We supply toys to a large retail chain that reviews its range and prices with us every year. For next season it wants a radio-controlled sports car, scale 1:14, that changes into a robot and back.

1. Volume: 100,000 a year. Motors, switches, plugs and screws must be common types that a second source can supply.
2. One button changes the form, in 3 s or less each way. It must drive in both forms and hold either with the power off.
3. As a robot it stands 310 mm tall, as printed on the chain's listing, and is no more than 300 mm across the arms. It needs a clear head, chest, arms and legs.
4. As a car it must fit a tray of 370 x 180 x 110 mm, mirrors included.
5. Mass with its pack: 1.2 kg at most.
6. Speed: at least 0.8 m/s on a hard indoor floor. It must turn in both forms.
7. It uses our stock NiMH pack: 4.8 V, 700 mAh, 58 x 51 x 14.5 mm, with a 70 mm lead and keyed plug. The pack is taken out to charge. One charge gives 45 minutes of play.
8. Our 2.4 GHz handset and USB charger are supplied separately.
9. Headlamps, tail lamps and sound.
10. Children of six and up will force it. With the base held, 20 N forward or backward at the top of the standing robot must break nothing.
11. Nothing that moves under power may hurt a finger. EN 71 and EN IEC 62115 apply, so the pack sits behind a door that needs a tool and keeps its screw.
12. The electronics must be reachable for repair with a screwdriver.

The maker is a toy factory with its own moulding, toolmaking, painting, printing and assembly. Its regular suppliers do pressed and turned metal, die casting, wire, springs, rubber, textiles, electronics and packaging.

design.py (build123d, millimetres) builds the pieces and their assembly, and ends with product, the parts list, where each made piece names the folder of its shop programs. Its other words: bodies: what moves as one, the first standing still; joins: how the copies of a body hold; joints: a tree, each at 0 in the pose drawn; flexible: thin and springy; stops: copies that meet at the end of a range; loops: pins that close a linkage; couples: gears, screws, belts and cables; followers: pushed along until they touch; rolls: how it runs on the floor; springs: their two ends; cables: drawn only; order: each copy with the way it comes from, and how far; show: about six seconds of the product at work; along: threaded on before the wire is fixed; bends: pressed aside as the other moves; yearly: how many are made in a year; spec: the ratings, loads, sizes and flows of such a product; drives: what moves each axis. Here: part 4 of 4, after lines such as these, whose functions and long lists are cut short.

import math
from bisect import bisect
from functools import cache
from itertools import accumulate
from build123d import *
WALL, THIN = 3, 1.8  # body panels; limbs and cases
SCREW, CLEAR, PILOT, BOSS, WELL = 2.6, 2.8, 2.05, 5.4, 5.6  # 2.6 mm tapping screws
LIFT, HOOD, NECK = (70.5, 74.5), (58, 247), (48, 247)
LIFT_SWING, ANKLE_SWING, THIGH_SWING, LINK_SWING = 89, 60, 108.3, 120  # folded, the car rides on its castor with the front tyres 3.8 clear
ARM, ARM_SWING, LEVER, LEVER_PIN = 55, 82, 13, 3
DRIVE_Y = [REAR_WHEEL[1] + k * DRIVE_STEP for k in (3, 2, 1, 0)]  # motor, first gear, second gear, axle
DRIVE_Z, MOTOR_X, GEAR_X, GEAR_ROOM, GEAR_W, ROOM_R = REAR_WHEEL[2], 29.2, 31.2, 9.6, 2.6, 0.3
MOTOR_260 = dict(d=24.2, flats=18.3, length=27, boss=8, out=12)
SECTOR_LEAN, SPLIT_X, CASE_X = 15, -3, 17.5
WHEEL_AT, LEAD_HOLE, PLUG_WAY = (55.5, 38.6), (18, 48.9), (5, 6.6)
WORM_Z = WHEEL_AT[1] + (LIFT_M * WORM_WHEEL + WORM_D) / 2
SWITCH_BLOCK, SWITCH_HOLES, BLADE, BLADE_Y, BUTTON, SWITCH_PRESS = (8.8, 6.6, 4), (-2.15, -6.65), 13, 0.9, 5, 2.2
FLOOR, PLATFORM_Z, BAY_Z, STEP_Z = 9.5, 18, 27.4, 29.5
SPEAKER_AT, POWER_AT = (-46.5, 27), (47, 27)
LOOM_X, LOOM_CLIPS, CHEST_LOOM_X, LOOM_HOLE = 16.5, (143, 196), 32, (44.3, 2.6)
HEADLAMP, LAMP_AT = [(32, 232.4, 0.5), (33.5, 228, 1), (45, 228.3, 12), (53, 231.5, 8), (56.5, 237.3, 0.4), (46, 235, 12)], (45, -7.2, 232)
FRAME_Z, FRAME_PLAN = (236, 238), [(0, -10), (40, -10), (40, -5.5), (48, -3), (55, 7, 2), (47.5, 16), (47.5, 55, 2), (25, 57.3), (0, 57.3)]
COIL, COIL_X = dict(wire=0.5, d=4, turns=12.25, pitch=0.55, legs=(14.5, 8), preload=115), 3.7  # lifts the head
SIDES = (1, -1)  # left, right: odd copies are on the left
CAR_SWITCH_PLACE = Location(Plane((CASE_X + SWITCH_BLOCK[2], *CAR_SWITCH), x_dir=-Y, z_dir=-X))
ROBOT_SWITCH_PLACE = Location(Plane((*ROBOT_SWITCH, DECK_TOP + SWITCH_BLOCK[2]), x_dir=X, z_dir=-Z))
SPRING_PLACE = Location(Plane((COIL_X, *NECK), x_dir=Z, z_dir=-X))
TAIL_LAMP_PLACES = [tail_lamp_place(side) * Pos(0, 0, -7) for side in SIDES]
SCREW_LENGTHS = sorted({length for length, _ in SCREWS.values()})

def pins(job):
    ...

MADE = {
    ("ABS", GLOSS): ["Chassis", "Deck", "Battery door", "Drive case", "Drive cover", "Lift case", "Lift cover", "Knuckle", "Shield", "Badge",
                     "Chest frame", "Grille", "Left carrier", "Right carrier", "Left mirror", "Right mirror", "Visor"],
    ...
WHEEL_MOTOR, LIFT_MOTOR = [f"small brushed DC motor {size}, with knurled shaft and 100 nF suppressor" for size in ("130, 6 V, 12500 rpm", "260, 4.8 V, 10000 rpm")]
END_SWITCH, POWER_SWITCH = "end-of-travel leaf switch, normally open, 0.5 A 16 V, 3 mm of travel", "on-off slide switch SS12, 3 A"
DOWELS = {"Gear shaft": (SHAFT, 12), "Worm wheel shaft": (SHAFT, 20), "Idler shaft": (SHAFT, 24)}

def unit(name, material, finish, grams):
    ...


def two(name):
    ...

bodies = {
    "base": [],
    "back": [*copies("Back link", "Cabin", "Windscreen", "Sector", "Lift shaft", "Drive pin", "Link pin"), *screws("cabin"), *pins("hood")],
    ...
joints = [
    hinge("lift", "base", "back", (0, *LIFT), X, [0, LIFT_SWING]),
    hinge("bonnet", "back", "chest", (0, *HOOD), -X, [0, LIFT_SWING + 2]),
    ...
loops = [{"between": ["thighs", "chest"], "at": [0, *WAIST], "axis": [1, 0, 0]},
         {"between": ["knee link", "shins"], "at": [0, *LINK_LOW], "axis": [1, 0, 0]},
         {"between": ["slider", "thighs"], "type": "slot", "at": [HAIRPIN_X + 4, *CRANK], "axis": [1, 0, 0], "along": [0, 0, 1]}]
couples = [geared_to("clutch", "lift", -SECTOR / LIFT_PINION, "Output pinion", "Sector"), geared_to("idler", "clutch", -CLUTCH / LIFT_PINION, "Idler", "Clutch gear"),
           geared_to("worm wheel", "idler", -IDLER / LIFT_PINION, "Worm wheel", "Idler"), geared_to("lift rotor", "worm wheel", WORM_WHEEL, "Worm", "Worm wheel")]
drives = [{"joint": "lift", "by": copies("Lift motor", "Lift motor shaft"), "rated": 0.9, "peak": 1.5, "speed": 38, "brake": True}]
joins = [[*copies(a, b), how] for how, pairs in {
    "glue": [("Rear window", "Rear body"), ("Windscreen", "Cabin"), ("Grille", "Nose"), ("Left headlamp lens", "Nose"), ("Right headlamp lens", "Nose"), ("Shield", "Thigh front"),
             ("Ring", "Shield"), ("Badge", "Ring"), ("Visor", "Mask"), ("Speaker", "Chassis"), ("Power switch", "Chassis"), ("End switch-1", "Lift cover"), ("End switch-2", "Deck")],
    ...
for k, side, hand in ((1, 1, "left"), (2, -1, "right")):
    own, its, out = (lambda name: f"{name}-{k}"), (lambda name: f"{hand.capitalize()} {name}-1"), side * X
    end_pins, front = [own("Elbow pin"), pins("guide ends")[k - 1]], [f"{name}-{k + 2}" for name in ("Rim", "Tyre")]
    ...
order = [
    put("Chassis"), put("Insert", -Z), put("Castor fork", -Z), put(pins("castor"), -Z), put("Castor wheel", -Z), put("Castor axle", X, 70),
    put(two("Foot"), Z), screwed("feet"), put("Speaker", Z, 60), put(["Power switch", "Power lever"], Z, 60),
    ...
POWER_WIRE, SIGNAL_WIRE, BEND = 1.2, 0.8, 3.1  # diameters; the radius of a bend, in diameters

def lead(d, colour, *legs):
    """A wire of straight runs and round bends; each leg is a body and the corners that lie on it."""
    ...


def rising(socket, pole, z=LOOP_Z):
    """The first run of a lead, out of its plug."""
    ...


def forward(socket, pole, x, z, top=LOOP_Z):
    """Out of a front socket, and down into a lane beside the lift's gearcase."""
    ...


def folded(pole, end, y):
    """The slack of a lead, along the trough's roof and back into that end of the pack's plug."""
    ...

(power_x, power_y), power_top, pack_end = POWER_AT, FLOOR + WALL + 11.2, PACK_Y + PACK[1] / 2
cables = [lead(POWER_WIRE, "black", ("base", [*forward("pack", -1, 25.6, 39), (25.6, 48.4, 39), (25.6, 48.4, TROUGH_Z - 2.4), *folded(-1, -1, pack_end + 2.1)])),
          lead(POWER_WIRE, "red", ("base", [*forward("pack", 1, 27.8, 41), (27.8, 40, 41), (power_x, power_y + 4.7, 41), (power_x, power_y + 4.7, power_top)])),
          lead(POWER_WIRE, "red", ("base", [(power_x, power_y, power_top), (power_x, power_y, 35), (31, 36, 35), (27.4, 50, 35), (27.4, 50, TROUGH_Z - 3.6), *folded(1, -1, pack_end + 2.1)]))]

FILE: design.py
for pole, colour in ((1, "red"), (-1, "black")):
    wire = lambda d, *points: lead(d, colour, ("base", points))
    lane, tab = pole * 0.7, SPLIT_X + pole * MOTOR_260["d"] / 3
    lift_y = LEAD_HOLE[0] - 0.8 - pole * 0.7
    car, robot = [(place * Pos(-SWITCH_BLOCK[0] - 3, pole * BLADE_Y, SWITCH_BLOCK[2] / 2)).position for place in (CAR_SWITCH_PLACE, ROBOT_SWITCH_PLACE)]
    pad = (SPEAKER_AT[0] + pole * 1.4, SPEAKER_AT[1] + 9)
    cables += [wire(POWER_WIRE, *folded(pole, 1, pack_end + POWER_WIRE / 2)),
               wire(POWER_WIRE, *rising("lift motor", pole, 56.5), (-24 + lane, 87 + lane, 56.5), (-24 + lane, 78, LEAD_HOLE[1] - 1), (-24 + lane, lift_y, LEAD_HOLE[1] - 1), (-17, lift_y, LEAD_HOLE[1]),
                    *[(tab - 4.5, lift_y, LEAD_HOLE[1])] * (pole > 0), (tab, lift_y, WORM_Z - 1)),
               wire(SIGNAL_WIRE, *forward("car switch", pole, car.X + lane + 0.2, car.Z, 55), car),
               wire(SIGNAL_WIRE, *forward("robot switch", pole, -21.4 + lane, 43, 54.3), (-19.3, 24.3 + lane, 43), (-19.1, 24.3 + lane, robot.Z), (-17 - lane, robot.Y, robot.Z), robot),
               wire(SIGNAL_WIRE, *forward("speaker", pole, -27 + lane, 40), (-27 + lane, 44, 40), (*pad, 40), (*pad, FLOOR + WALL + 3.7))]
    for side, hand in zip(SIDES, ("left", "right")):
        mirrored = lambda *points: [(side * x, y, z) for x, y, z in points]
        across_, (hy, hz), (ly, lz) = side * pole * 0.45, HOOD, LIFT
        leg = (TAIL_LAMP_PLACES[side < 0] * Pos(pole * 1.25, 0, -4)).position
        x, y = rising(f"{hand} motor", pole)[0][:2]
        down = [(side * 1.4, DRIVE_Y[0], 39.8), (side * 1.4, DRIVE_Y[0], DRIVE_Z + 6.9)] if pole > 0 else [(side * 1.2, 98, 40.6), (side * 1.2, 98, DRIVE_Z - 6.7), (side * 1.6, DRIVE_Y[0] - 1, DRIVE_Z - 6.7)]
        cables += [wire(POWER_WIRE, *rising(f"{hand} motor", pole, 56), (x, y + 8.5, 56), (x, y + 8.5, down[0][2]), *down),
                   wire(SIGNAL_WIRE, *rising(f"{hand} tail lamp", pole, 56), (leg.X, 121, 56), (leg.X, 124, leg.Z), leg)]
        cables += [lead(SIGNAL_WIRE, colour,  # each headlamp's pair crosses the lift and bonnet hinges along their axes
                        ("base", [*rising(f"{hand} headlamp", pole, 60), *mirrored((30.5, ly + across_, 60), (30.5, ly + across_, lz), (27.6, ly + across_, lz))]),
                        ("back", mirrored((27.2, ly + across_, lz), (24.2 + across_, ly + across_, lz), (24.3 + across_, 55, 79), (24.6 + across_, 52.5, 97), (24.6 + across_, 67, 106), (24.6 + across_, 76.5, 108),
                                          (24.6 + across_, 76.5, 129), (LOOM_X + across_, 76.5, 139), (LOOM_X + across_, 76.5, 204), (20, 67, 231), (25.6, 61.5, 238), (25.6, hy, hz + across_), (28.4, hy, hz + across_))),
                        ("chest", mirrored((28.8, hy, hz + across_), (CHEST_LOOM_X + across_, hy, hz + across_), (CHEST_LOOM_X + across_, 46, FRAME_Z[1] + 1), (CHEST_LOOM_X + across_, 12, FRAME_Z[1] + 1),
                                           (LOOM_HOLE[0] + across_, LOOM_HOLE[1] + 0.5, FRAME_Z[1] + 2), (LOOM_HOLE[0] + across_, LOOM_HOLE[1] + 0.5, LAMP_AT[2]), (LAMP_AT[0] + side * pole * 1.25, LAMP_AT[1] + 5, LAMP_AT[2]))))]

product = {
    "name": "Transforming radio-controlled car robot, 1:14",
    "yearly": 100000,
    "pieces": {
        **{name: {"folder": name.lower().replace(" ", "_"), "material": material, "finish": finish, **({"flexible": True} if name == "Arm spring" else {})}
           for (material, finish), names in MADE.items() for name in names},
        **{f"Screw {length}": {"bought": f"TAPPING {SCREW}x{length}", "finish": "blackened steel"} for length in SCREW_LENGTHS},
        **{name: {"bought": f"ISO2338 {d}x{length}"} for name, (d, length) in DOWELS.items()},
        "Wheel motor": unit(WHEEL_MOTOR, "steel", "zinc steel", 16.6), "Wheel motor shaft": unit(WHEEL_MOTOR, "steel", "steel", 0.27),
        "Lift motor": unit(LIFT_MOTOR, "steel", "zinc steel", 34), "Lift motor shaft": unit(LIFT_MOTOR, "steel", "steel", 0.35),
        "End switch": unit(END_SWITCH, "pbt", "black plastic", 0.4), "Switch blade": unit(END_SWITCH, "phosphor bronze", "phosphor bronze", 0.12),
        "Power switch": unit(POWER_SWITCH, "zinc steel", "zinc steel", 1.54), "Power lever": unit(POWER_SWITCH, "pom", "black plastic", 0.3),
        "Speaker": unit("mylar toy speaker, 28 across, 8 ohm 0.5 W", "zinc steel", "zinc steel", 5.5),
        "Pack": unit("NiMH battery pack 4.8 V 700 mAh, four AA cells, with 70 mm lead and keyed plug", "steel", "green plastic", 92),
        "Socket": unit("JST PH socket with keyed plug, 2 ways, 2 A", "nylon", "white plastic", 0.2), "Pack plug": unit("keyed battery plug and flying socket, 2 ways, 3 A", "nylon", "red plastic", 0.9),
        "Door screw": {**unit("captive pan head screw M3 x 10, waisted", "steel", "blackened steel", 0.7), "threads": [{"male": True, "d": 3, "pitch": 0.5, "from": [0, 0, -6.6], "to": [0, 0, -10]}]},
        "Insert": {"bought": "INSERT M3x4"},
        "Headlamp": {"bought": "LED 3", "finish": "#4aa0ff plastic"}, "Tail lamp": {"bought": "LED 3", "finish": "red plastic"}},
    "bodies": bodies, "joins": joins, "joints": joints, "loops": loops, "couples": couples, "drives": drives,
    "followers": [{"joint": "head", "between": ["Helmet-1", "Back link-1"], "toward": -1},
                  {"joint": "car switch", "between": ["Switch blade-1", "Back link-1"], "toward": -1},
                  {"joint": "robot switch", "between": ["Switch blade-2", "Left shin back-1"], "toward": -1}],
    "stops": [{"joint": "head", "at": 0, "between": ["Neck-1", "Chest frame-1"]},
              {"joint": "lift", "at": 0, "between": ["Left shin back-1", "Deck-1"]}, {"joint": "lift", "at": LIFT_SWING, "between": ["Back link-1", "Deck-1"]},
              {"joint": "slider", "at": 0, "between": ["Slider-1", pins("slider")[0]]},
              *[{"joint": f"{hand} shoulder", "at": ARM_SWING, "between": [f"{hand.capitalize()} carrier-1", "Chest frame-1"]} for hand in ("left", "right")]],
    "bends": [list(names) for names in zip(two("Arm spring"), two("Crank pin"))],
    "springs": [{"copy": "Head spring-1", "from": ["head", list((SPRING_PLACE * Pos(COIL["d"] / 2, -COIL["legs"][0], 0)).position)],
                 "to": ["chest", list((SPRING_PLACE * Pos(-COIL["legs"][1], COIL["d"] / 2, COIL["turns"] * COIL["pitch"])).position)]}],
    "rolls": {"along": [0, -1, 0], "wheels": [["left wheel", "Tyre-1"], ["right wheel", "Tyre-2"], ["castor wheel", "Castor wheel-1"]]},  # in both forms; it steers by the rear wheels' speeds
    "cables": cables, "order": order,
    "show": [{"light": True, "seconds": 0.3}, {"move": {"roll": 120}, "seconds": 1}, {"move": {"lift": LIFT_SWING}, "seconds": 2.4}, {"move": {"roll": 0}, "seconds": 1}, {"move": {"lift": 0}, "seconds": 2.4}],
    "spec": {"size": [None, None, 310], "grams": 1030, "volts": 4.8,
             "work": [{"drive": "lift", "by": "motor", "out": "left shoulder", "travel": ARM_SWING, "rated": 1000 * drives[0]["rated"]}]}}
